**Product**
A slim self-driving robot on wheels that carries a load tray and has an arm with a gripper.

**Who needs it, and why**
- Small machine shops, each ordering one or two, whose aisles are too narrow for trucks or fixed robots.
- It fetches workpieces, loads machines and brings the finished parts back.
- We build to order, about 30 a year. Customers fit hands of their own and do their own repairs.

**Moving about**
- Body at most 650 mm wide and 800 mm long, arm folded; 160 kg at most.
- Turns round in a 900 mm aisle.
- 0.8 m/s on level floors; slower over 1:12 ramps and 4 mm sills.

**Handling**
- Grips parts up to 3 kg and 75 mm wide.
- Sets them down 700 mm beyond its front, 1,000 mm above the floor, gripper pointing down.
- Repeats a position within 0.1 mm while parked.
- Carries a 400 × 300 mm workpiece tray, 20 kg with its parts, at a height of 850 to 1,000 mm.
- Other hands fit an ISO 9409-1-50-4-M6 flange.

**Duty and surroundings**
- Five hours on a charge.
- Indoor workshops with metal dust; coolant drips on the arm.

**Safety**
- Notices people ahead and on both sides, and stops when its front is touched.
- Emergency stops to ISO 13850, in reach from the front and either side.
- If power fails, the arm must not fall nor the vehicle roll off a ramp. People can then free both by hand.

**Service**
- A customer's fitter can change an arm joint or a drive wheel with hand tools.

**Our shop and suppliers**
- Machining, sheet metal, welding and an electronics bench in house; outside firms for castings, forgings, mouldings, printing, extrusions, gears, springs, coating and circuit boards.

The designer's answer:

**Turning in the aisle**

The aisle settles the running gear. With a steered front wheel and a fixed rear axle 195 mm behind the middle, the vehicle pivots about that axle. Its front, 352 mm ahead of the middle, then sweeps a radius of 547 mm, a circle of 1.1 m. I put two driven wheels at mid-length and let four casters follow. The farthest corner is now the tray's, √(295² + 230²) = 374 mm out, so it turns in 750 mm.

Six wheels on a rigid chassis fail at the foot of a ramp. With the front casters 203 mm up a 1:12 slope and the rear ones 213 mm back on the flat, the line between them passes 203/12 × 213/416 = 8.7 mm above the floor at the axle. The driven wheels would hang in the air. Each therefore slides 12 mm up and down on two ball guides. A straight slide, unlike a swinging arm, leaves the wheel's load alone when it drives or brakes.

A spring of 2.5 mm wire presses with about 120 N, and with the parts that move the tyre bears 190 N. At friction 0.5 the pair can pull 190 N. Allowing 164 kg with load, a 1:12 ramp asks 164 × 9.81 × 0.083 = 134 N, which leaves 56 N for rolling. Grip is the limit, since the gearmotors give 2 × 18 N m / 0.1 m = 360 N.

**Reaching over the front without tipping**

With the gripper pointing down at 1,000 mm, the wrist stands 231 mm above the shoulder. Upper arm and forearm, 429 and 411.5 mm, then reach 808 mm out. With the wrist's offsets the gripper's axis is 922 mm from the arm's base axis. An arm in the middle of the deck would get only 570 mm past the front. I set it 235 mm ahead of the middle, which gives 805 mm and frees the deck behind it for the tray.

The price is stability. A 3 kg part held straight out, 1.12 m from the shoulder, makes 33 N m. With the arm and hand I estimate 131 N m, or about 139 N m about the front casters' contacts. Against that, the 19 kg battery and the 12 kg arm controller stand at the rear and give 19 × 9.81 × 0.376 + 12 × 9.81 × 0.353 = 112 N m. The rest of base and cabinet adds about 118, and the wheel springs take back 2 × 120 × 0.203 = 49. Some 40 N m remain, but to the side only about 22 if the casters have swung inward. That is why the chassis floors are 6 mm steel, low down, and why the arm may reach out only when parked on a level floor after a straight run.

Under the arm's foot lies a 15 mm 6061 plate on four posts of 30 mm aluminium profile. Their two rows are 104 mm apart, and the arm stands 40 mm behind the front one. At full reach ahead, its 131 N m and 261 N of weight pull each post of the second row with (131 − 261 × 0.04) / 0.104 / 2 = 580 N, a twentieth of the 11.6 kN proof load of an M6 screw of class 8.8. The frame has no diagonals, so the steel shells screwed to it also brace it.

**Six joints from two modules**

Backlash decides the gearing. Three arc-minutes in a planetary gear would be 0.7 mm at 840 mm, so I buy strain-wave reducers of 100:1 with crossed-roller outputs. Frameless motors sit in line behind them.

One joint size throughout would be simplest. But the large module's main bought parts weigh 2.36 kg against 0.91 for the small. Three large ones at the wrist would add 3 × 1.45 × 9.81 × 0.84 = 36 N m at the shoulder, 167 in all. The large motor holds 13 A × 0.127 N m/A × 101 × 0.8 = 133 N m. So J1 to J3 are large and J4 to J6 small. J3 needs an estimated 57 N m and J4 13, against ratings of 67 and 24. On these estimates J2 holds any pose by under 2%, which proves nothing until the arm is weighed, and its reducer's 67 N m is the rated torque while turning. The controller has to pace heavy moves.

Without current, a pin drops between eight teeth on the motor shaft; four would let the outstretched gripper sink 32 mm instead of 16. A rigid catch would shock the gear, so the toothed disc slips between spring-loaded linings. J2's slips at 1.35 N m, or 1.35 × 101 / 0.8 = 170 N m at the joint: above the load, and below the reducer's momentary 284.

Housings and links join by spigots with radial screws under a snap-on band, so no bolting flange stands out from the arm. The countersinks lie 0.15 mm off the threads, so the screws wedge the faces together.

**Holding the part**

Two parallelogram fingers open to 85 mm. One worm turns both through toothed sectors. Its lead of 4.8° should lock it, so that a power cut drops nothing; that is to be tested. At 235 N of grip its thrust is 2 × 235 × 57 / 25 = 1,070 N. That is too much for a small gearmotor's shaft, so a bronze palm takes it as the fingers close and a bronze ring as they push outward. The sectors are phosphor bronze, run in on a hardened C45 worm.

**Making thirty a year**

Joint housings come to 90 of each size. That suits sand casting in A356, with a tapered barrel, one core and 2 mm left on the machined ends. The links are cast the same way. At its 90 mm waist, with a 4 mm wall, the upper arm sees at most 131,000 / 22,000 = 6 MPa in bending, so the casting process sets the wall.

The base's curved skins and the joints' caps are sintered PA12: no moulds, and bosses wherever I need them. Flat and folded work is laser-cut, and the frame is sawn from profile. Flanges, shafts and hubs are turned. I buy the motors, reducers, bearings, guides, casters, lasers, controllers and battery.

**Cables**

Power and bus pass through every joint by its hollow shaft, its own drive board and its side branch, from J3 on in the opposite order. The bus plug measures 7.4 × 12.7 mm, 14.7 across corners, and passes even the small shafts' 15 mm bore. Motors have plugs of another family, so a lead cannot go into the bus socket. Outside, the arm's 8 mm cable passes under the tray's front edge, 10 mm above the deck. When J2 lowers a load it can feed back 131 × π × 0.8 = 330 W. The arm controller's brake resistor takes that in bursts but only 100 W steadily.

**Building and repairing it**

Each joint is built and its brake set on the bench. The chassis gets its running gear, battery and skins, then the cabinet goes on, then the arm from the foot upward. For repair, a joint comes out by its bands, radial screws and plugs. For a drive wheel, the hatch and then the side skin, both held by magnets, are pulled away. The lower skin rail, which runs across the wheel, comes off by two M5 screws, and the wheel by one M8.

**Check against the brief**

Size is met: 590 mm wide of 650, 702 long of 800, turning in 750 of 900. Mass isn't shown yet. My budget is 128 kg, and steel floors and guides may bring it to about 141, which leaves 19 of the 160 for the feet and pads still to come; it must be weighed. Speed is met at 0.95 m/s against 0.8. The ramp is to be tested at 0.3 m/s, since only those 56 N of grip are left for rolling; the feet's weight will take some of that, so the wheel springs must be worked out anew. Sills are to be tested, and it must take them with a run-up, never from rest. A stop against one would strand it, so larger casters, front and rear, or a safe way to back off must be found.

Grip width is met at 85 mm against 75, and reach at 805 against 700. The 3 kg payload is to be tested, since J2 has only some 2 N m in hand with the arm straight out; if the weighed arm asks more than 133, J2 needs a stronger motor. Repeatability is to be tested. The 400 × 300 mm workpiece tray fits the 459 × 350 mm left clear behind the arm's cable, with its floor at 928 mm, between 850 and 1,000; the tray's 20 kg is to be load-tested. The shoulder sweeps only 55 mm above part of that floor, so tall parts must stand at the rear. The tool flange is met: four M6 on a 50 mm circle round a 31.5 mm pilot.

Running time is to be tested: at a mean of 350 W a full discharge lasts 25.6 × 72 / 350 = 5.3 h, which drops below five once the battery has lost 5%, so a larger one or a smaller draw must be settled. The joints have O-rings, foam gaskets and rubber plugs, to be tested with coolant; the plugs' EPDM swells in oil and must become NBR. A bare fan would blow metal dust into the cabinet, so both fans blow in through fleece filters, and the air leaves down through the base. Were all 350 W lost in the cabinet, 350 / (1.2 × 1,000 × 15) = 0.019 m³/s, or 70 m³/h, would carry them off 15 °C warmer. That is a quarter of the 280 m³/h that the two fans move freely. Dust and cooling are to be tested with the filters, and the cabinet must stay out of splashes.

A safety laser sees 240° at shin height, and one laser looks out from each cabinet side; detection is to be tested. The rear has only sonar, so the controller lets the robot turn round but never back up on its own. To have room for that, it stops at least 374 − 352 = 22 mm short of whatever stands ahead. The bumper works two switches but ends 164 mm above the floor, so stopping at a touch is missed for the front above it. Three stop buttons cover the front and both sides; the stop circuit is to be tested to ISO 13850.

On a power cut the wheel brakes close, and at friction 0.5 the tyres' 190 N hold the ramp's 134, which is to be tested. A joint can sink up to 45/101 = 0.45° before its pin catches, and at full reach J2, J3 and J4 together let the gripper down some 9 + 5 + 2 = 16 mm. That can pinch a hand, so finer teeth or a brake that grips at any angle must be worked out before release, and the buyer is still to be asked whether any such drop counts as falling. That the pin catches at speed too, and that the arm then stays up, is to be tested. There are no parking feet either, so such a stop can rock the robot on its springs. A deck button frees the wheels from a reserve battery. A knob under each joint's cap lifts its pin. The cap's screws need a key, so a rubber plug over the knob pulls out by hand instead. Its 20 mm hole leaves (20 − 5) / 2 = 7.5 mm for a fingertip on each side of the knob, whose top lies at most 4 mm under the cap's face. A fingertip is thicker than that, so freeing the arm by hand alone isn't shown: the knob needs a pull loop or a wider hole, which is to be tried; someone must bear the arm while the pin is lifted. Changing a joint or wheel needs only hand tools by layout, and a fitter should try it.

**Next**

The model that follows has neither of these yet; both hold up its release, as do the changes called for above.

1. Four feet, wider apart than the casters, must come down before the arm reaches out: now 40 N m / 1.15 m = 35 N pressed on the outstretched gripper tips the robot. After a power cut they must lift by hand, but only once the arm is folded back over the deck, so that the robot can be pushed; their places and weight are to be worked out.
2. Pressure-sensitive pads must cover the front from the laser's slot to the deck and stop the robot; their thickness, their fixing to the curved skins and their safety inputs are to be worked out, and how hard it still presses until it stands is to be tested.

design.py (build123d, millimetres) builds the pieces and their assembly, and ends with product, the parts list, where each made piece names the folder of its shop programs. Its other words: bodies: what moves as one, the first standing still; joins: how the copies of a body hold; joints: a tree, each at 0 in the pose drawn; stops: copies that meet at the end of a range; loops: pins that close a linkage; couples: gears, screws, belts and cables; followers: pushed along until they touch; rolls: how it runs on the floor; springs: their two ends; cables: drawn only; order: each copy with the way it comes from, and how far; show: about six seconds of the product at work; along: threaded on before the wire is fixed; bends: pressed aside as the other moves; carries: the load of its use; yearly: how many are made in a year; spec: the ratings, loads, sizes and flows of such a product; drives: what moves each axis; tools: tool points with their payload; tolerances: datums, sizes and fits that matter, by piece. Part 1 of 5:

FILE: design.py
"""Mobile manipulator: a two-wheeled base, a cabinet with load tray, a six-axis arm and a two-finger gripper."""

from collections import defaultdict
from functools import cache
from math import acos, atan2, cos, degrees, hypot, pi, radians, sin, sqrt, tan
from types import SimpleNamespace as Sizes
from typing import NamedTuple

from build123d import *


# ---------------------------------------------------------------- Arm: axes and pose
DECK = 900
ARM_Y = -235
SHOULDER_Z, UPPER_ARM, FOREARM, WRIST_OFFSET, FLANGE_REACH = 145.2, 429, 411.5, 122.3, 113.15
POSE = (32, 4, 60, 48, 100, 155)  # J1 to J6, from the arm standing straight up
TRAVEL = (270, 180, 155, 180, 180, 270)
RATIO = 100

# ---------------------------------------------------------------- Arm: the two sizes of joint module
# A module's z runs from its output face to its cap; its branch points along +x.
# Spigot couplings: r outside, seat the spigot's radius, hollow inside it; radial screws under a band
BIG = Sizes(r=57, seat=50, hollow=43.5, deep=12, m=4, count=8, screw="Sunk screw M4x12")
MID = Sizes(r=47, seat=41, hollow=33.5, deep=12, m=4, count=6, screw="Sunk screw M4x12")
SLIM = Sizes(r=41, seat=36, hollow=30, deep=9, m=3, count=6, screw="Sunk screw M3x10")
BAND, BAND_SPLIT, BAND_GRIP, SPIGOT_PLAY, SPIGOT_SHORT, DOWEL, LEAD_IN = 1.6, 0.4, 0.2, 0.035, 0.5, 3, 0.5
SUNK = 0.4  # the radial screws' countersinks are cut this much deeper than the heads, which lie under the band
DRAW = 0.15  # a socket's countersinks lie this much deeper than the spigot's threads, so that the heads' cones wedge the joint faces together
PIN_GRIP = 0.03  # a pressed dowel's hole is reamed this much under size
LARGE = Sizes(
    name="Large", coupling=BIG, r_nose=59, r=62, top=160, branch_z=73, reach=77, blend=8, rim_z=110, cap_z=121, cap_edge=7,
    posts=(45, 135, 225, 315), post_r=51, post=30, cap_screw=16,
    # everything inside the housing
    nose=4, room=56.5, gear_r=55, gear_z=8, gear_top=42, seat_z=46, m=4, bolts=12, bolt_r=51, bolt=40, out_bolts=16, out_r=43, out_bolt_r=38.5, out_bolt=20,
    flex_r=31, cam_z=(14, 26), cam_bearing=(22.6, 9), key=Sizes(w=3, length=10, shaft=1.8, hub=1.4), bearing=(35, 47, 7),
    stator=(45, 27.5, 49, 77), rotor_r=16, ledge=80, bore=12, tube=(11, 9.5),
    plate=3, ratchet=(15, 29.5, 37), pin=(33, 5), solenoid=(180, 20, 20), disc_r=22, plugs=(152, 0, 275, 208), ways=(-25, 27, 247), harness=6, lead=4, lead_way=5, rise_r=42, notch=5.5,
    lining_r=21, flat=1, spring=(8, 4), pull=2,
    watts=500, amps=13, rated=67, peak=157, speed=180, gear="size 25", grams=dict(fixed=620, out=640, cam=170, stator=620, rotor=200, bearing=30, solenoid=45, pin=6))
SMALL = Sizes(
    name="Small", coupling=SLIM, r_nose=43.5, r=45.5, top=120, branch_z=51, reach=55, blend=5, rim_z=81, cap_z=89, cap_edge=6,
    posts=(60, 180, 300), post_r=36, post=25, cap_screw=8,
    # everything inside the housing
    nose=3, room=41, gear_r=40, gear_z=7, gear_top=33, seat_z=36, m=3, bolts=12, bolt_r=37, bolt=30, out_bolts=12, out_r=31, out_bolt_r=26.5, out_bolt=16,
    flex_r=21.5, cam_z=(11, 20), cam_bearing=(15.15, 6.2), key=Sizes(w=2, length=8, shaft=1.2, hub=1), bearing=(25, 37, 7),
    stator=(32, 20, 39, 55), rotor_r=11.5, ledge=58, bore=9.5, tube=(9, 7.5),
    plate=2.5, ratchet=(11, 21, 27), pin=(24, 4), solenoid=(120, 14, 16), disc_r=16, plugs=(152, 0, 268, 206), ways=(-27, 33, 233), harness=4.5, lead=3, lead_way=5.8, rise_r=30, notch=4.5,
    lining_r=15, flat=0.7, spring=(6, 3), pull=1,
    watts=150, amps=4, rated=24, peak=54, speed=225, gear="size 17", grams=dict(fixed=250, out=250, cam=60, stator=210, rotor=75, bearing=22, solenoid=22, pin=3))
RIM_SLANT, CAP_SLANT, CAP_WALL, CAP_BOSS = 23, 18, 2.5, 5
CROWN = (0.66, 0.76, 0.6)  # the ring in a cap's crown: its radii, as shares of the cap's, and its depth
GASKET = (1.5, 1)  # the cap's gasket, free and squeezed
SEAL = Sizes(cord=1.5, groove=(1, 3), squeezed=1.3, gap=0.15)  # the output's O-ring
# The brake's friction pack: the ratchet between two linings on keyed plates, under a wave spring that a ring nut sets
PACK = Sizes(plate=1.2, lining=1, friction=0.35, ground=0.1, play=0.025, nut=5, pitch=0.75, lock=200)
SLIP = (0.3, 1.35, 0.7, 0.25, 0.25, 0.25)  # N m at the motor, J1 to J6, each set within 5%
RELEASE = Sizes(rod=2.5, knob=5, proud=1.5, hole=6.4)  # the catch pin's tail, which stands up through the board; lifted, its knob is this proud of the cap's face
RELEASE_PLUG = Sizes(r=10, rim=12, high=4.5, wall=2)  # closes the cap's hole over the knob
HARNESS_WAY = Sizes(w=15, deep=10, r=1.5)  # the board's notch that the branch's plug is passed through
FLANGE_FLOOR, BOARD, READ_HEAD, RATCHET_TEETH, SOLENOID_FEET = -2, 1.6, (4, 8, 4), 8, 13
PLUG, SMALL_PLUG = (7.4, 12.7, 13), (4.5, 6, 8)  # sockets with their keyed plugs
POWER_PLUG, FINE_PLUG = (9.6, 13.8, 24), (7.8, 8.5, 16)  # Mini-Fit Jr. and Nano-Fit, for motors and tool: neither mates with the bus's Micro-Fit
LARGE.motor_plug, SMALL.motor_plug = Sizes(piece="Large motor plug", size=POWER_PLUG, r=43), Sizes(piece="Motor plug", size=FINE_PLUG, r=29)
BEARING_GRIP = 0.005  # on the radius: k5 shafts; both outer rings slide into their seats
PILOT_PLAY = 0.005  # on the radius, at each pilot between reducer and wave generator: in all the cam stands under 0.02 off the gear's axis
COUPLER = (5, 16)  # in-line connector of a signal line
STOCK = 2  # left on the castings for machining
for j in (LARGE, SMALL):
    j.bearing_z = (j.gear_z - 5, j.seat_z - 1 - j.bearing[2])
    j.ring_z = j.gear_z + j.m + 1
    j.ratchet_z = j.ledge + j.plate + 1
    j.stroke = j.plate + 2.5
    j.board_z = j.ledge + j.plate + j.post
    j.board_r = j.post_r + 4
    j.disc_z = (j.board_z - READ_HEAD[2] - 6, j.board_z + BOARD + READ_HEAD[2] + 1)
    j.cap_seat = j.board_z + BOARD + j.post
    j.lead_r = j.stator[0] - 2
    j.face_z = (j.ratchet_z + PACK.ground, j.ratchet_z + j.plate - PACK.ground)
    j.lining_z = (j.face_z[0] - PACK.lining, j.face_z[1])
    j.press_z = (j.lining_z[0] - PACK.plate, j.lining_z[1] + PACK.lining)
    j.nut_z = j.press_z[1] + PACK.plate + j.spring[1]
    j.key.z = sum(j.cam_z) / 2 - 0.5
    j.plug_r = (j.pin[0] + 4, j.lead_r - 2, j.motor_plug.r, j.lead_r)

# ---------------------------------------------------------------- Arm: links and tool head
FOOT_H, FOOT_R, FOOT_RIM, FOOT_WAIST = SHOULDER_Z - LARGE.branch_z, 90, 8, (69, 33)
FOOT_BOLT_R, FOOT_POCKET, FOOT_PAD, FOOT_STEP = 74.5, 26, 10, 0.8
FOOT_DOWEL_R, FOOT_GLAND_Z = 70, 44
FOOT_HOLLOW = ((82, 1), (70, 16), (51, 40))
UPPER_TUBE = Sizes(ends=(BIG, BIG), twist=0, length=UPPER_ARM - 2 * LARGE.reach, waist=((0.2, 51.5), (0.42, 45), (0.58, 45), (0.8, 51.5)))
ELBOW_REACH, ELBOW_DROP = 105, LARGE.reach + SMALL.branch_z + SMALL.reach - WRIST_OFFSET
FORE_TUBE = Sizes(ends=(MID, SLIM), twist=180, length=FOREARM - ELBOW_REACH - SMALL.reach, waist=((0.2, 41.5), (0.48, 35), (0.66, 35), (0.86, 39)))
LINK_WALL = 4
# Elbow sections between its two sockets: a point (x, z) inside the bend, one outside it, and half the width
ELBOW = (((57.5, -13), (-56.5, -28), 57), ((59, -13.5), (-49, -62), 57), ((62, -13.5), (-26, -96), 56.5), ((66, -13), (10, -115), 55), ((76, -13), (52, -114), 51))
ELBOW_SCREW, VENT_PLUG = Sizes(x=-53.3, z=-48.3, tilt=14), Sizes(angle=270, z=28)  # small screws in the elbow's back and in the large housings' sides
HEAD_L, HEAD_R, HEAD_ROOM, HEAD_FLAT, LIGHT_RING = FLANGE_REACH - SMALL.branch_z, 40, (31, 46), 38, (37.5, 50, 56)
ISO_PCD, ISO_PILOT, ISO_FACE = 50, 31.5, 63  # ISO 9409-1-50-4-M6
TOOL_BOARD_R, TOOL_POST_R, TOOL_POSTS, TOOL_POST = 29, 25, (0, 180, 270), 6
STRIP = Sizes(r=36, t=1.2, z=(51, 54.4), lead=140, notch=3)  # the groove of the light ring's lamps, their lead's angle and its notch in the board
POD = Sizes(half=38, back=HEAD_FLAT, front=100, top=-56, bottom=58, lens_y=73, sheet=4, leg=20, wall=2.5)

# ---------------------------------------------------------------- Gripper; its z runs out of the tool flange
COUPLING_H, GRIP_R, GRIP_BASE, GRIP_BLOCK, GRIP_FLAT, GRIP_TOP = 14, 37.5, 22, 52, 22, 94
CHEEK, SPACER, GRIP_SHEET = (8.5, 13), (2.1, 3.75), 3
KNUCKLE, INNER_PIVOT, LINK, LINK_ELBOW, LINK_T = (31, 76), (13, 82.5), (37.5, 43), (31, -4), 4
OPENING, PAD_T, TIP = 85, 2, Sizes(t=5, w=22, z=(134, 172), holes=(140, 149))
GRIP_SWING = round(degrees(acos((LINK[0] - OPENING / 2 + 0.1) / hypot(*LINK)) - atan2(LINK[1], LINK[0])), 1)
WORM = Sizes(module=1, r=6, teeth=50, thread=(66, 86), bevel=2.3, hub=(53, 61), journal=1.99, backlash=0.25)
GRIP_CLOCK, GRIP_POSE = -25, 2 * 360 / WORM.teeth  # the gripper's turn from the camera, and how far its links stand closed
GRIP_MOTOR = Sizes(r=16, z=(3, 48), shaft=6, hole=12, pilot=12)  # its back lies in a pocket of the coupling
PALM = Sizes(half=9, t=4, dowel=2, grip=0.02, aside=1, float=0.04)  # grip: the dowels' in the body; aside: one dowel's offset, so that it fits one way round; float: the worm's play under it
THRUST_RING = Sizes(r=8, bore=7, spigot=1.5, play=0.2)  # under the worm's hub; its spigot lies in the motor's pilot bore
BUSH = 5.5  # outside of the pivots' plain bushes, ISO 3547
HOOD, SHIELD = Sizes(x=30, y=12.7, z=(91, 102), wall=2), Sizes(half=11, z=(40, 65), t=1.6, screw=45)  # they close the gears' slot above and below the knuckles

# ---------------------------------------------------------------- Cabinet
BASE_TOP = 382
PLAN = Sizes(side=243, seam=186, crease=(194, 290), apex=338)
SKIN, SKIN_BEND, SKIN_Z = 1.5, 2, 384
PROFILE, PROFILE_WALL, PROFILE_WEB, FLOOR_T, DECK_T, ARM_PLATE_T, DECK_LAP = 30, 2, 9, 6, 6, 15, (-144, -126)
FRAME_Z = BASE_TOP + FLOOR_T
POST_X, POST_Y, FRONT_POST, MID_RAIL_Z = PLAN.side - SKIN - PROFILE / 2, PLAN.seam - PROFILE / 2, (110, -275), 660
SHELL_SCREW_Z, PANEL_SCREW, PANEL_LIP, PANEL_LIP_Y = (455, 810), (137, FRAME_Z + PROFILE / 2), 15, 80
SIDE_LASER, SIDE_STOP, DECK_STOP, GUARD = (-90, 790), (45, 790), (150, -240), Sizes(r=45, ring=14, out=52, stud=52, flange=4)
VENT, FAN, METER, ROCKER = Sizes(y=95, z=532, cols=2, rows=16, slot=(45, 2.5), pitch=(48, 6)), Sizes(w=120, t=25, holes=105, filter=5), (-29, 470, 58, 73), (-138, 496)
TRAY = Sizes(x=(-295, 170), front=-208, wing=-186, rear=240, z=925, t=3, lip=20, flanges=((-235, -105), (105, 160)), drop=15, notch=100)
BLOCK = Sizes(x=(-211, 135), y=155, w=30, l=90, holes=35)
MAST = Sizes(y=256, w=20, d=25, h=418, head=(62, 50), sensor=(20, 36, 50))
MAST_BACKING = (44, 80, 8)
CONTROLLER = Sizes(w=360, d=250, h=225, y=150)  # it stands aft, against the arm's weight
POWER_SWITCH, WHEEL_RELEASE = (95, 276), (142, 270)  # on the deck, behind the tray
STOP_RELIEF = (44, 10)  # leaves the deck's stop button a panel of 5, as IEC 60947-5-1 operators clamp

# ---------------------------------------------------------------- Base
SKIRT_Z, SKIN_TOP, SLOT, SHELL_WALL = 41, 381, (164, 208), 3
SLOT_END = -128  # the side skins are open back to here, for the laser's 240 degrees
# Plan of the skins by height: z, the side's x, the crease (x, y) and the apex's y
HULL = ((SKIRT_Z, 247, (188, 296), 341), (210, 250, (194, 302), 349.5), (SKIN_TOP, 247, (193, 290), 338))
SEAM_Y, SIDE_RIM_X = (205, 244, 202), 236
DISC = Sizes(z=185, r=97, gap=103, dish=143, floor=239)
HATCH, NOTCH = Sizes(top=90, bottom=118, z=327, tabs=(140, 200), seat=243, pad=191), (135, 76)
BATTERY_COVER, SONAR_STRIP = (125, 325), (105, 336, 364)
WHEEL = Sizes(r=100, rim=50, x=(160, 210), bead=(168, 202), flange=(58, 3), bolt_r=41, web=(165, 188), shaft=20, key=6)  # split rim for a 200 x 50 tyre
CASTER = Sizes(front=(161, 221), rear=(177, 195), h=100, r=37.5, w=25, trail=18, holes=46, plate=60)  # as far out as they can swivel, 3 clear of the skirts
# Chassis and suspension
CHASSIS_Z, CHASSIS_T, TOP_T, CHASSIS_X, WHEEL_BAY = CASTER.h, 6, 6, 233, (137, 110, 52)
WALL = Sizes(x=105, t=5, half=172, flange=31, hole_x=125, hole_y=(75, 158), arch=(48, 158), cable=(-120, 188))
# Profile rail guides to ISO 12090: width, height and length of rail and carriage, and their screws
WHEEL_GUIDE = Sizes(size=20, rail=(20, 17.5, 110), rail_holes=60, car=(44, 30, 77.5), under=4.6, holes=(36, 32), m=5, thread=6, y=70, z=173)
BUMP_GUIDE = Sizes(size=12, rail=(12, 8, 95), rail_holes=75, car=(27, 13, 45), under=3, holes=(20, 20), m=3, thread=3.5, x=85, y=220)
# Each wheel slides straight up and down, so that driving and braking leave its load as it is; the foot of a 1:12 ramp takes 9.5 of the travel
CARRIER = Sizes(x=(140, 155), half=96, top=214, travel=12, stop=(0, 178), spring_y=62, seat_z=282, bolt_r=33, pilot=25)
# Each wheel bears 190 N: 120 from its spring, and its own weight
SPRING, SEAT = Sizes(wire=2.5, outer=22, coils=14, free=96), Sizes(leg=50, t=5, half=22)
RAIL = Sizes(leg=20, t=3, half=150, holes=125, peg=(112, 12), y=290, bracket=15)
BUMPER = Sizes(proud=3, stroke=4, preload=0.5, web=6, foot=5, top=152, switch_y=312, hole=(4, 98))  # it stands proud of the fixed skin over it; its arms
SCANNER = Sizes(y=-268, r=42, w=102, h=106, holes=(44, 35))
BAFFLE, SLOT_PLATE, SLOT_POSTS = ((50, -222), (232, -133)), Sizes(t=3, z=(161, 209), inset=16), ((30, -211), (200, -136))
BATTERY, CORE = Sizes(w=200, y=(56, 290), h=206, plug=(60, 215), pins=((49, 185), (120, 319.5))), Sizes(y=(-165, 35), z=(215, 345))
CHARGER = Sizes(y=240, w=110, d=50, h=55, holes=46)
MAGNET, PEG = (12, 3), (5, 6)

# ================================================================ Modelling helpers
UP, DOWN = (0, 0, 1), (0, 0, -1)
FLIP, HALF_TURN = Rot(180, 0, 0), Rot(0, 0, 180)
LOW = (Align.CENTER, Align.CENTER, Align.MIN)
PITCH = {2: 0.4, 2.5: 0.45, 3: 0.5, 4: 0.7, 5: 0.8, 6: 1, 8: 1.25, 10: 1.5, 12: 1.75, 16: 1.5}
CLEARANCE = {2.5: 2.9, 3: 3.4, 4: 4.5, 5: 5.5, 6: 6.6, 8: 9, 10: 11}


class Bore(NamedTuple):
    """A drilled hole: where it starts, its way into the metal, and the depth of its full diameter."""
    at: tuple
    way: tuple
    d: float
    depth: float
    tap: float = 0
    thread: float = 0
    sink: float = 0
    ream: bool = False
    pitch: float = 0

    def moved(self, frame):
        return self._replace(at=point(frame, self.at), way=direction(frame, self.way))


def point(frame, at=(0, 0, 0)):
    return tuple(round(v, 11) for v in (frame * Pos(*at)).position)


def direction(frame, way=UP):
    return tuple(round(v, 11) for v in (frame * Pos(*way)).position - frame.position)


def facing(at, way):
    """A frame at a point, its z along way."""
    return Plane(origin=at, z_dir=way).location


def polar(r, angle, z=0):
    return (r * cos(radians(angle)), r * sin(radians(angle)), z)


def spaced(count, start=0):
    return [start + 360 * k / count for k in range(count)]


def mirrored(x, y):
    return [(sx * x, sy * y) for sx in (1, -1) for sy in (1, -1)]


def clear(at, way, m, wall, sunk=False):
    return Bore(at, way, CLEARANCE[m], wall + 0.5, sink=round(2.24 * m + 0.1, 1) if sunk else 0)


def tapped(at, way, m, thread, fine=0):
    pitch = fine or PITCH[m]
    return Bore(at, way, round(m - pitch + 0.001, 1 if m > 3 else 2), thread + 2 * pitch, m, thread, pitch=pitch)


def tapped_through(at, way, m, wall):
    return tapped(at, way, m, wall + 2.2 * PITCH[m])


def reamed(at, way, d, depth):
    return Bore(at, way, d, depth, ream=True)


def contour(*points, plane=Plane.XZ):
    """A closed outline; a third number at a corner chamfers it."""
    corners = []
    for before, p, after in zip(points[-1:] + points[:-1], points, points[1:] + points[:1]):
        here = Vector(*p[:2])
        corners += [here + (Vector(*q[:2]) - here).normalized() * p[2] for q in (before, after)] if len(p) > 2 else [here]
    return plane * Face(Wire.make_polygon(corners))


def ring(r0, r1, z0, z1, edge=0):
    """The section of a ring or, from r0 = 0, of a disc."""
    return contour(*[(r, z, edge) if edge and r else (r, z) for r, z in ((r0, z0), (r1, z0), (r1, z1), (r0, z1))])


def turn(face, at=Pos(), mode=Mode.ADD):
    """Revolves a section about the z of a frame."""
    revolve(at * face, Axis.Z.located(at), mode=mode)


def block(x, y, z, mode=Mode.ADD):
    """A box between pairs of coordinates."""
    with Locations((min(x), min(y), min(z))):
        Box(abs(x[1] - x[0]), abs(y[1] - y[0]), abs(z[1] - z[0]), align=(Align.MIN,) * 3, mode=mode)


def drill(holes):
    """Cuts holes with their drill points, threads (plain, at the major diameter) and countersinks."""
    tools = []
    for h in holes:
        r = h.d / 2
        side = [(h.tap / 2, 0), (h.tap / 2, h.thread), (r, h.thread)] if h.tap else [(h.sink / 2, 0), (r, h.sink / 2 - r)] if h.sink else [(r, 0)]
        outline = contour((0, -0.02), (side[0][0], -0.02), *side, (r, h.depth), (0, h.depth + r * tan(radians(31))))
        tools.append(facing(h.at, h.way) * Solid.revolve(outline, 360, Axis.Z))
    add(tools, mode=Mode.SUBTRACT)


def rounded(points, plane=Plane.XY):
    """A closed outline; a third number at a corner is its radius."""
    face = Face(Wire.make_polygon([p[:2] for p in points]))
    for p in points:
        if len(p) > 2:
            face = face.fillet_2d(p[2], [face.vertices().sort_by_distance(p[:2])[0]])
    return plane * face


def folded(points, t, r, plane=Plane.XY):
    """The section of a bent strip: points are the sharp corners of its right-hand face, r is the inside radius, or one for each point."""
    ways = [(Vector(*b) - Vector(*a)).normalized() for a, b in zip(points, points[1:])]
    near, far = [], []
    for p, a, b, r in zip(points, ways[:1] + ways, ways + ways[-1:], r if isinstance(r, list) else [r] * len(points)):
        q, left = Vector(*p) + Vector(-a.Y - b.Y, a.X + b.X) * (t / (1 + a.dot(b))), a.cross(b).Z > 0
        near.append((*p, r + t * left) if a != b else p)
        far.append((q.X, q.Y, r + t * (not left)) if a != b else (q.X, q.Y))
    return rounded(near + far[::-1], plane)


def named(maker, *args):
    return cache(lambda: maker(*args))


# ================================================================ Standard parts
CAP_HEAD = {2.5: (4.5, 2), 3: (5.5, 2.5), 4: (7, 3), 5: (8.5, 4), 6: (10, 5), 8: (13, 6), 10: (16, 8)}  # head and key
NUT = {4: (7, 3.2), 5: (8, 4.7)}


def key_socket(across, z, depth):
    extrude(Plane.XY.offset(z) * Face(Wire.make_polygon([polar(across / sqrt(3), a) for a in spaced(6)])), -depth, mode=Mode.SUBTRACT)


@cache
def make_cap_screw(m, length):
    """ISO 4762."""
    head, key = CAP_HEAD[m]
    with BuildPart() as screw:
        turn(contour((0, -length), (m / 2, -length, 0.1 * m), (m / 2, 0), (head / 2, 0), (head / 2, m, 0.1 * m), (0, m)))
        key_socket(key, m, 0.55 * m)
    return screw.part


@cache
def make_sunk_screw(m, length):
    """ISO 10642."""
    with BuildPart() as screw:
        turn(contour((0, -length), (m / 2, -length, 0.1 * m), (m / 2, -0.62 * m), (1.12 * m, 0), (0, 0)))
        key_socket(round(m * 1.3) / 2, 0, 0.44 * m)
    return screw.part


@cache
def make_button_screw(m, length):
    """ISO 7380."""
    r, h = min(0.95 * m, 5.25), 0.55 * m
    with BuildPart() as screw:
        turn(contour((0, -length), (m / 2, -length, 0.1 * m), (m / 2, 0), (r, 0), (r, 0.15 * h), (0.9 * r, 0.42 * h), (0.7 * r, 0.75 * h), (0.42 * r, h), (0, h)))
        key_socket(round(m * 1.25) / 2, h, 0.35 * m)
    return screw.part


@cache
def make_tapping_screw():
    with BuildPart() as screw:
        turn(contour((0, -13), (0.3, -13), (1.45, -10.7), (1.45, 0), (2.75, 0), (2.75, 1.4), (1.8, 2.4), (0, 2.4)))
    return screw.part


@cache
def make_nut(m):
    across, high = NUT[m]
    with BuildPart() as nut:
        with BuildSketch():
            RegularPolygon(across / 2, 6, major_radius=False)
            Circle(m / 2, mode=Mode.SUBTRACT)
        extrude(amount=high)
    return nut.part


@cache
def make_round(r0, r1, z0, z1, edge=0):
    """A bought pin, washer, magnet, seal or ring."""
    with BuildPart() as piece:
        turn(ring(r0, r1, z0, z1, edge))
    return piece.part


@cache
def make_clinch_nut():
    with BuildPart() as nut:
        turn(contour((2, -0.9), (2.7, -0.9), (2.7, 0), (3.95, 0), (3.95, 2), (2, 2)))
    return nut.part


@cache
def make_standoff(m, length):
    """Hexagon standoff, a stud below and a tapped hole above."""
    with BuildPart() as standoff:
        with BuildSketch():
            RegularPolygon(CAP_HEAD[m][0] // 0.5 / 4, 6, major_radius=False)
        extrude(amount=length)
        turn(ring(0, m / 2, -8, 0))
        turn(ring(0, m / 2, length - min(9, length - 1), length), mode=Mode.SUBTRACT)
    return standoff.part


def make_bearing_ring(sizes, outer):
    """The balls are drawn as a ridge of the outer ring that runs in the inner one's race."""
    r0, r1, width = sizes[0] / 2, sizes[1] / 2, sizes[2]
    r = r0 + 0.4 * (r1 - r0) + 0.04 * outer
    race = [(r, 0), (r, width / 2 - 1.5), (r - 1, width / 2), (r, width / 2 + 1.5), (r, width)]
    with BuildPart() as piece:
        turn(contour(*race, (r1 if outer else r0, width, 0.3), (r1 if outer else r0, 0, 0.3)))
    return piece.part


@cache
def make_cable_bush():
    """Rubber bush for a 6 mm hole; slit, it goes round a lead whose plug has passed the hole; the slit is left out."""
    with BuildPart() as bush:
        turn(contour((2.1, -5), (3.03, -5, 0.4), (3.03, 0), (4.5, 0), (4.5, 1.5, 0.5), (2.1, 1.5)))
    return bush.part


@cache
def make_gland():
    with BuildPart() as gland:
        turn(contour((5, -8), (8, -8), (8, 0), (9.5, 0), (9.5, 3.5), (7.6, 3.5), (7.6, 5.5), (10.6, 5.5), (10.6, 20), (7.6, 25), (5, 25)))
    return gland.part


# ================================================================ Spigot couplings
# A coupling's frame lies in the joint face, its z out of the socket; a dowel on +x clocks it.
def dowel_r(c):
    return (c.seat + c.hollow) / 2


def screw_z(c):
    return (1 - c.deep) / 2


def radial_angles(c):
    return spaced(c.count, 180 / c.count)


def socket_holes(c, at=Pos()):
    r = c.r - BAND
    screws = [clear(polar(r, a, screw_z(c) - DRAW), polar(-1, a), c.m, r - c.seat, sunk=True) for a in radial_angles(c)]
    return [h.moved(at) for h in [h._replace(sink=h.sink + 2 * SUNK) for h in screws] + [Bore((dowel_r(c), 0, -c.deep), DOWN, DOWEL + 0.1, 4)]]


def spigot_holes(c, at=Pos()):
    screws = [tapped_through(polar(c.seat, a, screw_z(c)), polar(-1, a), c.m, c.seat - c.hollow) for a in radial_angles(c)]
    return [h.moved(at) for h in screws + [reamed((dowel_r(c), 0, SPIGOT_SHORT - c.deep), UP, DOWEL - PIN_GRIP, 5)]]


def machine_socket(c, at=Pos()):
    """Faces the end, bores the socket and cuts the seat of the band."""
    turn(contour((0, -c.deep), (c.seat, -c.deep), (c.seat, 0, LEAD_IN), (c.r - BAND, 0), (c.r - BAND, -c.deep), (c.r + 3, -c.deep), (c.r + 3, 10), (0, 10)), at, Mode.SUBTRACT)


def socket_core(c, back, out):
    """The section of the core in a cast socket, with its stock."""
    return rounded([(0, back), (c.hollow, back), (c.hollow, STOCK - c.deep), (c.seat - STOCK, STOCK - c.deep, 3), (c.seat - STOCK, out), (0, out)], Plane.XZ)


def spigot_side(c):
    """A spigot's section from its hollow round to its shoulder."""
    end = SPIGOT_SHORT - c.deep
    return [(c.hollow, end, LEAD_IN), (c.seat - SPIGOT_PLAY, end, LEAD_IN), (c.seat - SPIGOT_PLAY, 0)]


def band(c):
    """Split band that springs shut over a coupling's screws; the split."""
    with BuildPart() as piece:
        turn(ring(c.r - BAND - BAND_GRIP, c.r - BAND_GRIP, 0.3 - c.deep, -0.3))
        block((0, c.r + 1), (-BAND_SPLIT, BAND_SPLIT), (-c.deep, 0), Mode.SUBTRACT)
    return piece.part


make_large_band, make_forearm_band, make_small_band = named(band, BIG), named(band, MID), named(band, SLIM)


# ================================================================ Joint module
def branch(j):
    return Plane((j.reach, 0, j.branch_z), (0, 1, 0), (1, 0, 0)).location


def slanted(z, angle):
    return Plane(origin=(0, 0, z), z_dir=(-sin(radians(angle)), 0, cos(radians(angle))))


def housing_outside(j):
    """The housing as cast, solid: a tapered barrel and its branch, with stock on the three open ends."""
    c = j.coupling
    with BuildPart() as body:
        turn(contour((0, j.nose - STOCK), (j.r_nose, j.nose - STOCK), (j.r, j.top), (0, j.top)), Rot(0, 0, 180))
        turn(ring(0, c.r, -j.reach, STOCK), branch(j) * Rot(0, 0, 90))
        crotch = [e for e in body.edges(Select.NEW) if e.geom_type == GeomType.BSPLINE]
        fillet(crotch, j.blend)
        split(bisect_by=slanted(j.rim_z + STOCK, RIM_SLANT), keep=Keep.BOTTOM)
    return body.part


def housing_core(j, out=20):
    """The cored room: reducer and stator bores with their stock, the board space, and the cable way into the branch."""
    c, wall = j.coupling, j.bolt_r + j.m + 1.5
    with BuildPart() as core:
        turn(socket_core(c, -j.reach, out), branch(j))
        turn(contour((0, -out), (j.gear_r + 3, -out), (j.gear_r + 3, j.seat_z), (wall, j.seat_z + 4), (wall, j.ledge + STOCK), (0, j.ledge + STOCK)), mode=Mode.SUBTRACT)
        turn(rounded([(0, -out), (j.gear_r - STOCK, -out), (j.gear_r - STOCK, j.seat_z - STOCK, 3), (j.stator[0] - 3.5, j.seat_z - STOCK),
                      (j.stator[0] - 3.5, j.ledge + STOCK), (j.room, j.ledge + STOCK), (j.room, j.top), (0, j.top)], Plane.XZ))
    return core.part


def housing_holes(j):
    """Tapped holes for the reducer, and in the ledge for the brake and the board posts, with a way for the motor's lead."""
    gear = [tapped(polar(j.bolt_r, a, j.seat_z), UP, j.m, j.bolt - j.seat_z + j.ring_z + 2) for a in spaced(j.bolts, 180 / j.bolts)]
    return gear, [tapped(polar(j.post_r, a, j.ledge), DOWN, 3, 8) for a in ledge_angles(j)] + [Bore(polar(j.lead_r - 1, j.plugs[2], j.ledge), DOWN, j.lead_way, 3.5)]


def plug_thread(j):
    z, r = VENT_PLUG.z, barrel_r(j, VENT_PLUG.z)
    return [tapped_through(polar(r, VENT_PLUG.angle, z), polar(-1, VENT_PLUG.angle), 3, r - j.gear_r)] * (j is LARGE)


def ledge_angles(j):
    return [*j.posts, j.solenoid[0] - SOLENOID_FEET, j.solenoid[0] + SOLENOID_FEET]


def housing(j):
    with BuildPart() as piece:
        add(housing_outside(j))
        add(housing_core(j), mode=Mode.SUBTRACT)
        split(bisect_by=slanted(j.rim_z, RIM_SLANT), keep=Keep.BOTTOM)
        turn(contour((0, 0), (j.r + 2, 0), (j.r + 2, j.nose), (j.gear_r, j.nose, LEAD_IN), (j.gear_r, j.seat_z), (j.stator[0], j.seat_z, LEAD_IN),
                     (j.stator[0], j.stator[3]), (0, j.stator[3])), mode=Mode.SUBTRACT)
        turn(ring(0, j.board_r + 0.5, j.ledge, j.ledge + 2 * STOCK), mode=Mode.SUBTRACT)
        machine_socket(j.coupling, branch(j))
        drill([*sum(housing_holes(j), []), *plug_thread(j), *socket_holes(j.coupling, branch(j))])
    return piece.part


def barrel_r(j, z):
    return j.r_nose + (j.r - j.r_nose) * (z - j.nose + STOCK) / (j.top - j.nose + STOCK)


def cap(j):
    """Slant-cut cap with a bevelled, ringed crown, and a notch for each screw in a boss that runs up into the crown."""
    e, floor = j.cap_edge, j.cap_seat + j.cap_screw - 6
    with BuildPart() as room:
        turn(contour((0, 0), (j.room + 1, 0), (j.room + 1, j.top - e - 1), (j.r - e - 2, j.top - CAP_WALL), (0, j.top - CAP_WALL)))
        for a in j.posts:
            extrude(Rot(0, 0, a) * rounded([(j.post_r - CAP_BOSS, -CAP_BOSS, CAP_BOSS - 0.1), (j.r, -CAP_BOSS), (j.r, CAP_BOSS), (j.post_r - CAP_BOSS, CAP_BOSS, CAP_BOSS - 0.1)],
                                           Plane.XY.offset(j.cap_seat)), j.top - j.cap_seat, UP, mode=Mode.SUBTRACT)
    with BuildPart() as piece:
        turn(rounded([(0, j.ledge), (barrel_r(j, j.ledge), j.ledge), (j.r, j.top - e, 5), (j.r - e, j.top, 6), (0, j.top)], Plane.XZ))
        add(room.part, mode=Mode.SUBTRACT)
        for a in j.posts:
            extrude(Rot(0, 0, a) * rounded([(j.post_r - 3.6, -3.6, 3.5), (j.r + 1, -3.6), (j.r + 1, 3.6), (j.post_r - 3.6, 3.6, 3.5)], Plane.XY.offset(floor)), 10, UP, mode=Mode.SUBTRACT)
        split(bisect_by=slanted(j.cap_z, CAP_SLANT), keep=Keep.TOP)
        turn(ring(CROWN[0] * j.r, CROWN[1] * j.r, j.top - CROWN[2], j.top + 1), mode=Mode.SUBTRACT)
        turn(ring(0, RELEASE_PLUG.rim + 0.5, -CAP_WALL / 2, 0), release_port(j))  # a level seat for the plug, across the crown's ring
        turn(ring(0, RELEASE_PLUG.r, -CAP_WALL - 1, 1), release_port(j), Mode.SUBTRACT)
        drill(cap_holes(j))
    return piece.part


def release_port(j):
    """In the cap's face, over the catch pin's knob."""
    return Pos(polar(j.pin[0], j.solenoid[0], j.top))


@cache
def make_release_plug():
    """Rubber plug that pulls out by hand; it is hollow, to clear the lifted knob."""
    p = RELEASE_PLUG
    with BuildPart() as piece:
        turn(contour((0, p.high - p.wall), (p.r - p.wall, p.high - p.wall), (p.r - p.wall, -CAP_WALL - 1.5), (p.r, -CAP_WALL - 1.5), (p.r + 1, -CAP_WALL), (p.r, -CAP_WALL),
                     (p.r, 0), (p.rim, 0), (p.rim, p.high, 1), (0, p.high)))
    return piece.part


def cap_holes(j):
    return [clear(polar(j.post_r, a, j.cap_seat + j.cap_screw - 6), DOWN, 3, j.cap_screw) for a in j.posts]


def cap_ring(j):
    """The pale wedge between housing and cap."""
    with BuildPart() as piece:
        turn(contour((j.room + 1, j.nose), (barrel_r(j, j.nose) + 0.2, j.nose), (j.r + 0.2, j.top), (j.room + 1, j.top)))
        split(bisect_by=slanted(j.rim_z, RIM_SLANT).offset(GASKET[1]), keep=Keep.TOP)
        split(bisect_by=slanted(j.cap_z, CAP_SLANT), keep=Keep.BOTTOM)
    return piece.part


def cap_gasket(j):
    """Foam ring on the housing's slanted rim; it seals, and takes up the cap's tolerance."""
    with BuildPart() as piece:
        with BuildSketch():
            for r, mode in ((barrel_r(j, j.rim_z), Mode.ADD), (j.room, Mode.SUBTRACT)):
                Ellipse(r / cos(radians(RIM_SLANT)), r, mode=mode)
        extrude(amount=GASKET[0])
    return piece.part


def flange_holes(j):
    return [clear(polar(j.out_bolt_r, a, FLANGE_FLOOR), UP, j.m, j.gear_z - FLANGE_FLOOR) for a in spaced(j.out_bolts, 180 / j.out_bolts)]


def flange_section(j):
    c, seat, z = j.coupling, j.bearing[1] / 2 + PILOT_PLAY, j.bearing_z[0]
    hole, pilot, rim = j.tube[0] - 0.5, j.flex_r + 1 - PILOT_PLAY, j.r_nose - 1
    land, floor, (g0, g1) = j.gear_r - SEAL.gap, j.gear_r - SEAL.squeezed, (j.nose + g for g in SEAL.groove)
    return contour((hole, FLANGE_FLOOR), (c.hollow, FLANGE_FLOOR), *spigot_side(c), (rim, 0, 0.3), (rim, j.nose - 1, 0.3), (land, j.nose - 1), (land, g0), (floor, g0), (floor, g1), (land, g1),
                   (land, j.gear_z, 0.3), (pilot, j.gear_z), (pilot, j.gear_z + 2, LEAD_IN), (seat, j.gear_z + 2, LEAD_IN), (seat, z),
                   (seat - 2, z), (seat - 2, z - 1), (hole, z - 1, 0.3))


def flange(j):
    """Output flange: spigot, the seal's groove, the reducer's pilot and the sliding seat of the motor shaft's lower bearing."""
    with BuildPart() as piece:
        turn(flange_section(j))
        drill(flange_holes(j) + spigot_holes(j.coupling))
    return piece.part


def hollow_shaft_section(j):
    r, bore = j.tube
    top = j.disc_z[1] + 5
    return contour((bore, FLANGE_FLOOR, 0.3), (r - 0.48, FLANGE_FLOOR, 0.3), (r - 0.48, j.bearing_z[0] - 1), (r, j.bearing_z[0] - 1), (r, j.disc_z[1]),
                   (r - 0.52, j.disc_z[1]), (r - 0.52, top, 0.3), (bore, top, 0.3))


def hollow_shaft(j):
    """Carries the cables, and the output's angle back to the absolute encoder."""
    with BuildPart() as piece:
        turn(hollow_shaft_section(j))
    return piece.part


def motor_shaft_section(j, stock=0):
    r, seat, (low, high), wide = j.bearing[0] / 2, j.bearing[0] / 2 + BEARING_GRIP + stock, j.bearing_z, j.bearing[2]
    cam, rotor, pack, top = j.cam_z[1], j.stator[2] + 2, j.ratchet[0], j.disc_z[0] + 5
    return contour((j.bore, low), (seat, low, LEAD_IN + stock), (seat, cam), (r + 1.5, cam, 0.3), (r + 1.5, high), (seat, high), (seat, high + wide),
                   (r - 0.2, high + wide + 0.6), (r - 0.2, rotor), (j.rotor_r - 0.02, rotor), (j.rotor_r - 0.02, j.press_z[0]), (pack, j.press_z[0]),
                   (pack, j.disc_z[0], 0.3), (pack - 0.52, j.disc_z[0]), (pack - 0.52, top, 0.3), (j.bore, top))


def key_seat(j, play=0):
    """The floor of the seat for a round-ended key to DIN 6885."""
    with BuildSketch(Plane.YZ.offset(j.bearing[0] / 2 - j.key.shaft)) as floor:
        with Locations((0, j.key.z)):
            SlotOverall(j.key.length - 2 * play, j.key.w - 2 * play, rotation=90)
    return floor.sketch


def pack_thread(j):
    """Where the brake nut's thread runs on the motor shaft."""
    return j.nut_z - 2, j.disc_z[0]


def motor_shaft(j):
    """Seats, from the output end: bearing and keyed wave generator against a shoulder, bearing, rotor, the friction pack with its flat and thread, encoder ring."""
    with BuildPart() as piece:
        turn(motor_shaft_section(j))
        extrude(key_seat(j), j.key.w, mode=Mode.SUBTRACT)
        block((j.ratchet[0] - j.flat, j.r), (-j.r, j.r), (j.press_z[0], j.top), Mode.SUBTRACT)
    return piece.part


def bearing_plate_holes(j):
    return [clear(polar(j.bolt_r, a, j.seat_z), DOWN, j.m, j.seat_z - j.gear_top) for a in spaced(j.bolts, 180 / j.bolts)]


def bearing_plate_section(j):
    seat, z, boss, pilot, rim = j.bearing[1] / 2 + 0.01, j.bearing_z[1], j.flex_r - 0.8, j.flex_r - PILOT_PLAY, j.gear_r - 0.15
    return contour((seat, z, LEAD_IN), (boss, z, LEAD_IN), (boss, j.gear_top - 1.4), (pilot, j.gear_top - 1.4, 0.3), (pilot, j.gear_top), (rim, j.gear_top, 0.3), (rim, j.seat_z, LEAD_IN),
                   (seat + 2.5, j.seat_z), (seat + 2.5, j.seat_z + 2), (seat - 3.5, j.seat_z + 2), (seat - 3.5, j.seat_z), (seat, j.seat_z))


def bearing_plate(j):
    """Closes the reducer, and is centred in it; the motor shaft's upper bearing slides in against a wave washer, and is bonded at that preload."""
    with BuildPart() as piece:
        turn(bearing_plate_section(j))
        drill(bearing_plate_holes(j))
    return piece.part


def brake_plate(j):
    """A ring on lugs over the motor; it guides the tip of the catch pin."""
    with BuildPart() as piece:
        with BuildSketch(Plane.XY.offset(j.ledge)):
            Circle(j.ratchet[2] + 1.2)
            for a in ledge_angles(j):
                with Locations(Rot(0, 0, a) * Pos(j.post_r - 10, 0)):
                    SlotCenterToCenter(20, 8)
            Circle(j.lining_r + 1.5, mode=Mode.SUBTRACT)
            with Locations([polar(j.post_r, a) for a in ledge_angles(j)]):
                Circle(CLEARANCE[3] / 2, mode=Mode.SUBTRACT)
            with Locations(polar(j.pin[0], j.solenoid[0])):
                Circle(j.pin[1] / 2 + 0.2, mode=Mode.SUBTRACT)
        extrude(amount=j.plate)
    return piece.part


def ratchet_outline(j, bore):
    _, root, tip = j.ratchet
    with BuildSketch() as outline:
        Circle(root)
        with PolarLocations(0, RATCHET_TEETH, j.solenoid[0] + 180 / RATCHET_TEETH):
            add(rounded([(root - 3, -6), (tip, -2, 1), (tip, 2, 1), (root - 3, 6)]))
        Circle(bore, mode=Mode.SUBTRACT)
    return outline.sketch


def ratchet(j):
    """Eight teeth that the catch pin stops; hardened, and ground in the bore and on both faces, where it slips between its linings."""
    with BuildPart() as piece:
        extrude(Pos(0, 0, j.face_z[0]) * ratchet_outline(j, j.ratchet[0] + PACK.play), j.face_z[1] - j.face_z[0])
    return piece.part


def pressure_plate(j):
    """Carries a lining, and turns with the motor shaft by its flat."""
    with BuildPart() as piece:
        with BuildSketch():
            Circle(j.lining_r)
            Circle(j.ratchet[0] + 0.1, mode=Mode.SUBTRACT)
            with Locations((j.ratchet[0] - j.flat + 0.1, 0)):
                Rectangle(2 * j.flat, j.ratchet[0], align=(Align.MIN, Align.CENTER))
        extrude(amount=PACK.plate)
    return piece.part


def brake_nut_section(j, tapped_by=0):
    return contour((j.ratchet[0] - tapped_by, j.nut_z), (j.lining_r, j.nut_z, 0.3), (j.lining_r, j.nut_z + PACK.nut, 0.3), (j.ratchet[0] - tapped_by, j.nut_z + PACK.nut))


def brake_nut_holes(j):
    """The locking screw's thread, and two holes for a pin spanner."""
    lock = tapped(polar(j.lining_r, PACK.lock, j.nut_z + PACK.nut / 2), polar(-1, PACK.lock), 3, j.lining_r - j.ratchet[0] + 1.6)
    return [lock], [Bore(polar((j.lining_r + j.ratchet[0]) / 2, PACK.lock + a, j.nut_z + PACK.nut), DOWN, 2, 3) for a in (-90, 90)]


def brake_nut(j):
    """Sets the pack's slipping torque, and restores it as the linings wear."""
    with BuildPart() as piece:
        turn(brake_nut_section(j))
        drill(sum(brake_nut_holes(j), []))
    return piece.part


def harness_way(j):
    with BuildSketch() as way:
        with Locations(Rot(0, 0, j.ways[1]) * Pos(j.board_r, 0)):
            RectangleRounded(2 * HARNESS_WAY.deep, HARNESS_WAY.w, HARNESS_WAY.r)
    return way.sketch


def board_outline(j):
    with BuildSketch() as outline:
        Circle(j.board_r)
        with Locations([polar(j.board_r, a) for a in j.ways[::2]]):
            Circle(j.notch, mode=Mode.SUBTRACT)
        add(harness_way(j), mode=Mode.SUBTRACT)
    return outline.sketch


def drive_board(j):
    """Bare drive board; the signal lines, the branch's harness and the leads of motor and brake pass the notches in its rim, and the catch pin's knob a hole."""
    with BuildPart() as piece:
        with BuildSketch():
            add(board_outline(j))
            Circle(j.tube[0] + 1, mode=Mode.SUBTRACT)
            with Locations(polar(j.pin[0], j.solenoid[0])):
                Circle(RELEASE.hole / 2, mode=Mode.SUBTRACT)
            with Locations([polar(j.post_r, a) for a in j.posts]):
                Circle(1.6, mode=Mode.SUBTRACT)
        extrude(amount=BOARD)
    return piece.part


make_large_housing, make_small_housing = named(housing, LARGE), named(housing, SMALL)
make_large_cap, make_small_cap = named(cap, LARGE), named(cap, SMALL)
make_large_cap_ring, make_small_cap_ring = named(cap_ring, LARGE), named(cap_ring, SMALL)
make_large_gasket, make_small_gasket = named(cap_gasket, LARGE), named(cap_gasket, SMALL)
make_large_flange, make_small_flange = named(flange, LARGE), named(flange, SMALL)
make_large_hollow_shaft, make_small_hollow_shaft = named(hollow_shaft, LARGE), named(hollow_shaft, SMALL)
make_large_motor_shaft, make_small_motor_shaft = named(motor_shaft, LARGE), named(motor_shaft, SMALL)
make_large_bearing_plate, make_small_bearing_plate = named(bearing_plate, LARGE), named(bearing_plate, SMALL)
make_large_brake_plate, make_small_brake_plate = named(brake_plate, LARGE), named(brake_plate, SMALL)
make_large_ratchet, make_small_ratchet = named(ratchet, LARGE), named(ratchet, SMALL)
make_large_pressure_plate, make_small_pressure_plate = named(pressure_plate, LARGE), named(pressure_plate, SMALL)
make_large_brake_nut, make_small_brake_nut = named(brake_nut, LARGE), named(brake_nut, SMALL)
make_large_drive_board, make_small_drive_board = named(drive_board, LARGE), named(drive_board, SMALL)

# ---------------------------------------------------------------- The module's bought parts
def gear_bolts(j):
    return [clear(polar(j.bolt_r, a, j.ring_z), UP, j.m, j.gear_top) for a in spaced(j.bolts, 180 / j.bolts)]


def output_threads(j):
    return [tapped(polar(j.out_bolt_r, a, j.gear_z), UP, j.m, 11) for a in spaced(j.out_bolts, 180 / j.out_bolts)]


def make_flexspline(j):
    """The reducer's fixed part: the crossed-roller bearing's outer ring with the hat-shaped flexible gear."""
    r, vee = j.out_r + 0.1, (j.ring_z + j.gear_top) / 2
    with BuildPart() as piece:
        turn(contour((r, j.ring_z), (j.gear_r - 0.02, j.ring_z, 0.3), (j.gear_r - 0.02, j.gear_top, 0.3), (j.flex_r, j.gear_top), (j.flex_r, j.cam_z[0]),
                     (j.flex_r + 0.8, j.cam_z[0]), (j.flex_r + 0.8, j.gear_top - 1.5), (r, j.gear_top - 1.5), (r, vee + 2.5), (r + 2.5, vee), (r, vee - 2.5)))
        drill(gear_bolts(j))
    return piece.part


def make_circular_spline(j):
    """The reducer's output: the rigid gear, which is the crossed-roller bearing's inner ring."""
    r, vee = j.out_r, (j.ring_z + j.gear_top) / 2
    with BuildPart() as piece:
        turn(contour((j.flex_r + 1, j.gear_z, 0.3), (r, j.gear_z), (r, vee - 2.45), (r + 2.45, vee), (r, vee + 2.45), (r, j.gear_top - 3), (j.flex_r + 1, j.gear_top - 3)))
        drill(output_threads(j))
    return piece.part


def make_wave_generator(j):
    """A cam with a bored hub, its keyway on the long axis, inside the flexible ball bearing; it is drawn round and in one."""
    (cam, wide), (z0, z1), bore, out = j.cam_bearing, j.cam_z, j.bearing[0] / 2, j.flex_r - 0.1
    foot, low, high = j.bearing_z[0] + j.bearing[2], (z0 + z1 - wide) / 2, (z0 + z1 + wide) / 2
    track = lambda z, sunk: [(cam, z), (cam + 1.3, z), (cam + 1.3, z + sunk), (out - 1.3, z + sunk), (out - 1.3, z), (out, z)]
    with BuildPart() as piece:
        turn(contour((bore, foot, 0.3), (bore + 2.2, foot, LEAD_IN), (bore + 2.2, z0), (cam, z0), *track(low, 0.8), *track(high, -0.8)[::-1], (cam, z1), (bore, z1, LEAD_IN)))
        block((0, bore + j.key.hub), (-j.key.w / 2, j.key.w / 2), (foot, z1), Mode.SUBTRACT)
    return piece.part


def make_key(j):
    with BuildPart() as piece:
        extrude(key_seat(j, 0.01), j.key.w)
    return piece.part


def make_stator(j):
    r, bore, z0, z1 = j.stator
    with BuildPart() as piece:
        turn(contour((bore + 1.5, z0), (r - 1.5, z0), (r - 1.5, z0 + 3), (r - 0.02, z0 + 3), (r - 0.02, z1, 0.5), (bore, z1), (bore, z0 + 3), (bore + 1.5, z0 + 3)))
    return piece.part


def make_rotor(j):
    return make_round(j.rotor_r, j.stator[1] - 0.5, j.stator[2] + 2, j.stator[3] - 1, 0.3)


def make_wave_washer(j):
    """Its waves are drawn as a cone."""
    r, z = j.bearing[1] / 2, j.seat_z - 1
    with BuildPart() as piece:
        turn(contour((r - 0.3, z - 0.1), (r - 0.3, z + 0.3), (r - 3.2, z + 1.1), (r - 3.2, z + 0.7)))
    return piece.part


def make_shaft_bush(j):
    """Steadies the hollow shaft's free end in the board, so that the encoder's ring runs true to its head."""
    return make_round(j.tube[0] + 0.04, j.tube[0] + 0.98, j.board_z - 1, j.board_z + 4, 0.2)


def ring_screw(j, k):
    return [tapped(polar(j.disc_r, j.ways[2], j.disc_z[k] + 2.5), polar(-1, j.ways[2]), 3, j.disc_r - ring_bore(j, k) + 0.5)]


def ring_bore(j, k):
    return (j.ratchet[0], j.tube[0])[k] - 0.5


def make_encoder_ring(j, k):
    """The motor's ring (0) or the output's (1); a set screw holds each."""
    with BuildPart() as piece:
        turn(ring(ring_bore(j, k), j.disc_r, j.disc_z[k], j.disc_z[k] + 5, 0.3))
        drill(ring_screw(j, k))
    return piece.part


def make_seal(j):
    """O-ring, drawn free."""
    with BuildPart() as piece:
        Torus(j.gear_r - SEAL.cord / 2, SEAL.cord / 2)
    return piece.part


def make_lining(j):
    return make_round(j.ratchet[0] + 0.15, j.lining_r, 0, PACK.lining)


def make_brake_spring(j):
    """Wave spring, 0.1 into plate and nut; its turns are drawn as cones."""
    inner, outer, t, z = j.ratchet[0] + 0.4, j.lining_r - 0.8, 0.4, j.nut_z - j.spring[1] - 0.1
    rise = (j.spring[1] + 0.2 - t) / 3
    with BuildPart() as piece:
        turn(contour((inner, z + t), (inner, z), (outer, z + rise), (outer, z + rise + t), (inner + 3 * t, z + 2 * rise + t / 2), (outer, z + 3 * rise), (outer, z + 3 * rise + t),
                     (inner, z + 2 * rise + t), (inner, z + 2 * rise), (outer - 3 * t, z + rise + t / 2)))
    return piece.part


def brake_force(j, slip):
    """What the spring must press with, in N, for a pack's slipping torque."""
    return round(1000 * slip / PACK.friction / (j.ratchet[0] + j.lining_r))


def solenoid_holes(j):
    return [clear(polar(j.post_r, a, j.ratchet_z + j.plate + 3), DOWN, 3, 8) for a in ledge_angles(j)[-2:]]


def make_solenoid(j):
    """Pull solenoid with a through rod, on a two-footed bracket; its spring drops the pin when the current fails."""
    angle, d, high = j.solenoid
    z, at = j.ratchet_z + j.plate + 1, Pos(polar(j.pin[0], angle))
    feet = [polar(j.post_r, a)[:2] for a in ledge_angles(j)[-2:]]
    with BuildPart() as piece:
        turn(ring(0, d / 2, z, z + 2 + high), at)
        corners = [polar(j.pin[0], angle - 10), polar(j.post_r + 1, angle - SOLENOID_FEET - 2), polar(j.post_r + 1, angle + SOLENOID_FEET + 2), polar(j.pin[0], angle + 10)]
        extrude(rounded([p[:2] for p in corners], Plane.XY.offset(z)), 2, UP)
        for foot in feet:
            turn(ring(0, 3.2, j.ledge + j.plate, z + 2), Pos(*foot))
        turn(contour((0, z), (j.pin[1] / 2 + 0.04, z), (j.pin[1] / 2 + 0.04, z + 3), (d / 4 + 0.1, z + 3), (d / 4 + 0.1, z + 9 + j.stroke), (0, z + 9 + j.stroke)), at, Mode.SUBTRACT)
        turn(ring(0, RELEASE.rod / 2 + 0.1, z, z + 2 + high), at, Mode.SUBTRACT)
        drill(solenoid_holes(j))
    return piece.part


def make_catch_pin(j):
    """The solenoid's plunger, drawn lifted. With the cap's plug out, the knob on its tail frees the joint without any power."""
    z, r, core = j.ratchet_z + j.plate + 1, j.pin[1] / 2, j.solenoid[1] / 4
    rod, knob, grip = RELEASE.rod / 2, RELEASE.knob / 2, j.top + RELEASE.proud - 5
    with BuildPart() as piece:
        turn(contour((0, z - 0.5), (r, z - 0.5, 0.5), (r, z + 3 + j.stroke), (core, z + 3 + j.stroke), (core, z + 9 + j.stroke), (rod, z + 9 + j.stroke),
                     (rod, grip), (knob, grip, 0.3), (knob, grip + 5, LEAD_IN), (0, grip + 5)), Pos(polar(j.pin[0], j.solenoid[0])))
    return piece.part


@cache
def make_board_part(size):
    """A read head, or a socket with its plug and latch."""
    with BuildPart() as piece:
        Box(*size, align=LOW)
        if size != READ_HEAD:
            block((size[0] / 2, size[0] / 2 + 1), (-1.5, 1.5), (size[2] / 2, size[2]))
    return piece.part


def board_parts(j):
    """Where the wired parts stand on a drive board: on top, in reach, the bus from the shaft, the bus to the branch, motor and brake; and the two read heads."""
    over = lambda r, angle: Rot(0, 0, angle) * Pos(r, 0, BOARD)
    under = lambda r, angle: Rot(0, 0, angle) * Pos(r, 0, 0) * FLIP
    sockets = {f"J{k}": over(r, angle) for k, (r, angle) in enumerate(zip(j.plug_r, j.plugs), 1)}
    return sockets | dict(J5=under(j.disc_r - 1, 50), J6=over(j.disc_r - 1, 310))


# ================================================================ Links
FOOT_SOCKET = Sizes(**vars(BIG) | {"r": BIG.r + BAND})  # no band: its screws lie flush in the neck
FOOT_CLOCK = 180 / BIG.count
FOOT_TOP = Pos(0, 0, FOOT_H) * Rot(0, 0, FOOT_CLOCK)


def foot_holes():
    bolts = [clear(polar(FOOT_BOLT_R, a, FOOT_PAD), DOWN, 10, FOOT_PAD) for a in spaced(4, 45)]
    dowels = [reamed((x, 0, 0), UP, 6.03, 8) for x in (-FOOT_DOWEL_R, FOOT_DOWEL_R)]
    return bolts, dowels, [tapped((0, 61, FOOT_GLAND_Z), (0, -1, 0), 16, 20)]


def foot_section():
    neck = FOOT_H - BIG.deep
    with BuildSketch(Plane.XZ) as half:
        with BuildLine():
            Polyline((BIG.r + FOOT_STEP, neck), (BIG.r, neck), (BIG.r, FOOT_H), (BIG.seat + LEAD_IN, FOOT_H), (BIG.seat, FOOT_H - LEAD_IN), (BIG.seat, neck),
                     (0, neck), (0, 0), (FOOT_R, 0), (FOOT_R, FOOT_RIM))
            ThreePointArc((FOOT_R, FOOT_RIM), FOOT_WAIST, (BIG.r + FOOT_STEP, neck))
        make_face()
    return half.sketch


def foot_core():
    """The hollow under the flare, less the bosses for screws and dowels."""
    neck, (mouth, *wall) = FOOT_H - BIG.deep, FOOT_HOLLOW
    with BuildPart() as core:
        turn(contour((0, -STOCK), (mouth[0], -STOCK), mouth, *wall, (BIG.hollow, neck - 3), (BIG.hollow, neck + STOCK), (0, neck + STOCK)))
        with BuildSketch(Plane.XY.offset(-STOCK)):
            for r, width, angles in ((FOOT_BOLT_R, FOOT_POCKET + 10, spaced(4, 45)), (FOOT_DOWEL_R, 14, spaced(2))):
                with Locations([Rot(0, 0, a) * Pos(r + 10, 0) for a in angles]):
                    SlotCenterToCenter(20, width)
        extrude(amount=neck, mode=Mode.SUBTRACT)
    return core.part


@cache
def make_foot():
    """Flared foot under a collar: four M10 on a 149 circle in scalloped pockets, and the cable's gland at the back."""
    with BuildPart() as piece:
        revolve(foot_section(), Axis.Z)
        add(foot_core(), mode=Mode.SUBTRACT)
        for a in spaced(4, 45):
            with BuildSketch(Plane.XY.offset(FOOT_PAD)):
                with Locations(Rot(0, 0, a) * Pos(FOOT_BOLT_R + 10, 0)):
                    SlotCenterToCenter(20, FOOT_POCKET)
            extrude(amount=FOOT_H, mode=Mode.SUBTRACT)
        turn(ring(0, 12, 0, 20), facing((0, 61, FOOT_GLAND_Z), (0, 1, 0)), Mode.SUBTRACT)
        drill([*sum(foot_holes(), []), *socket_holes(FOOT_SOCKET, FOOT_TOP)])
    return piece.part


def tube_ends(link):
    return Pos(), Pos(0, 0, link.length) * Rot(0, 180, link.twist)


def tube_body(link, wall=0, out=0):
    """The waisted body of a link as cast; with a wall, its core, which runs out past both ends."""
    (a, b), length = link.ends, link.length
    ends = [c.hollow - STOCK if wall else c.r for c in (a, b)]
    start, stop = (22, length - 22) if wall else (0, length)
    curve = [(a.r - wall - 1.5 * bool(wall), start), *[(r - wall, f * length) for f, r in link.waist], (b.r - wall - 0.7 * bool(wall), stop)]
    z0, z1 = -a.deep - out, length + b.deep + out
    with BuildPart() as body:
        with BuildSketch(Plane.XZ):
            with BuildLine():
                Spline(*curve)
                if wall:
                    Polyline(curve[-1], (ends[1], length - 6), (ends[1], z1), (0, z1), (0, z0), (ends[0], z0), (ends[0], 6), curve[0])
                else:
                    Polyline(curve[-1], (b.r, length + STOCK), (b.seat + STOCK, length + STOCK + 3), (b.seat + STOCK, z1), (0, z1), (0, z0),
                             (a.seat + STOCK, z0), (a.seat + STOCK, -STOCK - 3), (a.r, -STOCK), curve[0])
            make_face()
        revolve(axis=Axis.Z)
    return body.part


LEAD_OUT = facing(polar(35.3, 215, 118), polar(1, 215))  # where the sensor's cable enters the forearm


def tube_holes(link):
    lead = [Bore((0, 0, 6), DOWN, 6, 16).moved(LEAD_OUT)] if link is FORE_TUBE else []
    return [h for c, at in zip(link.ends, tube_ends(link)) for h in spigot_holes(c, at)] + lead


def link_tube(link):
    with BuildPart() as piece:
        add(tube_body(link))
        add(tube_body(link, LINK_WALL, 5), mode=Mode.SUBTRACT)
        for c, at in zip(link.ends, tube_ends(link)):
            turn(contour((0, 16), (c.hollow, 16), *spigot_side(c), (c.r + 2, 0), (c.r + 2, -20), (0, -20)), at, Mode.SUBTRACT)
        drill(tube_holes(link))
    return piece.part


make_upper_arm, make_forearm = named(link_tube, UPPER_TUBE), named(link_tube, FORE_TUBE)
CABLE_JOINT = Plane(polar(45.5, 245, 198), polar(1, 245), polar(0.09, 245, 1)).location
ELBOW_END = Plane((ELBOW_REACH, 0, -ELBOW_DROP), (0, 1, 0), (1, 0, 0)).location
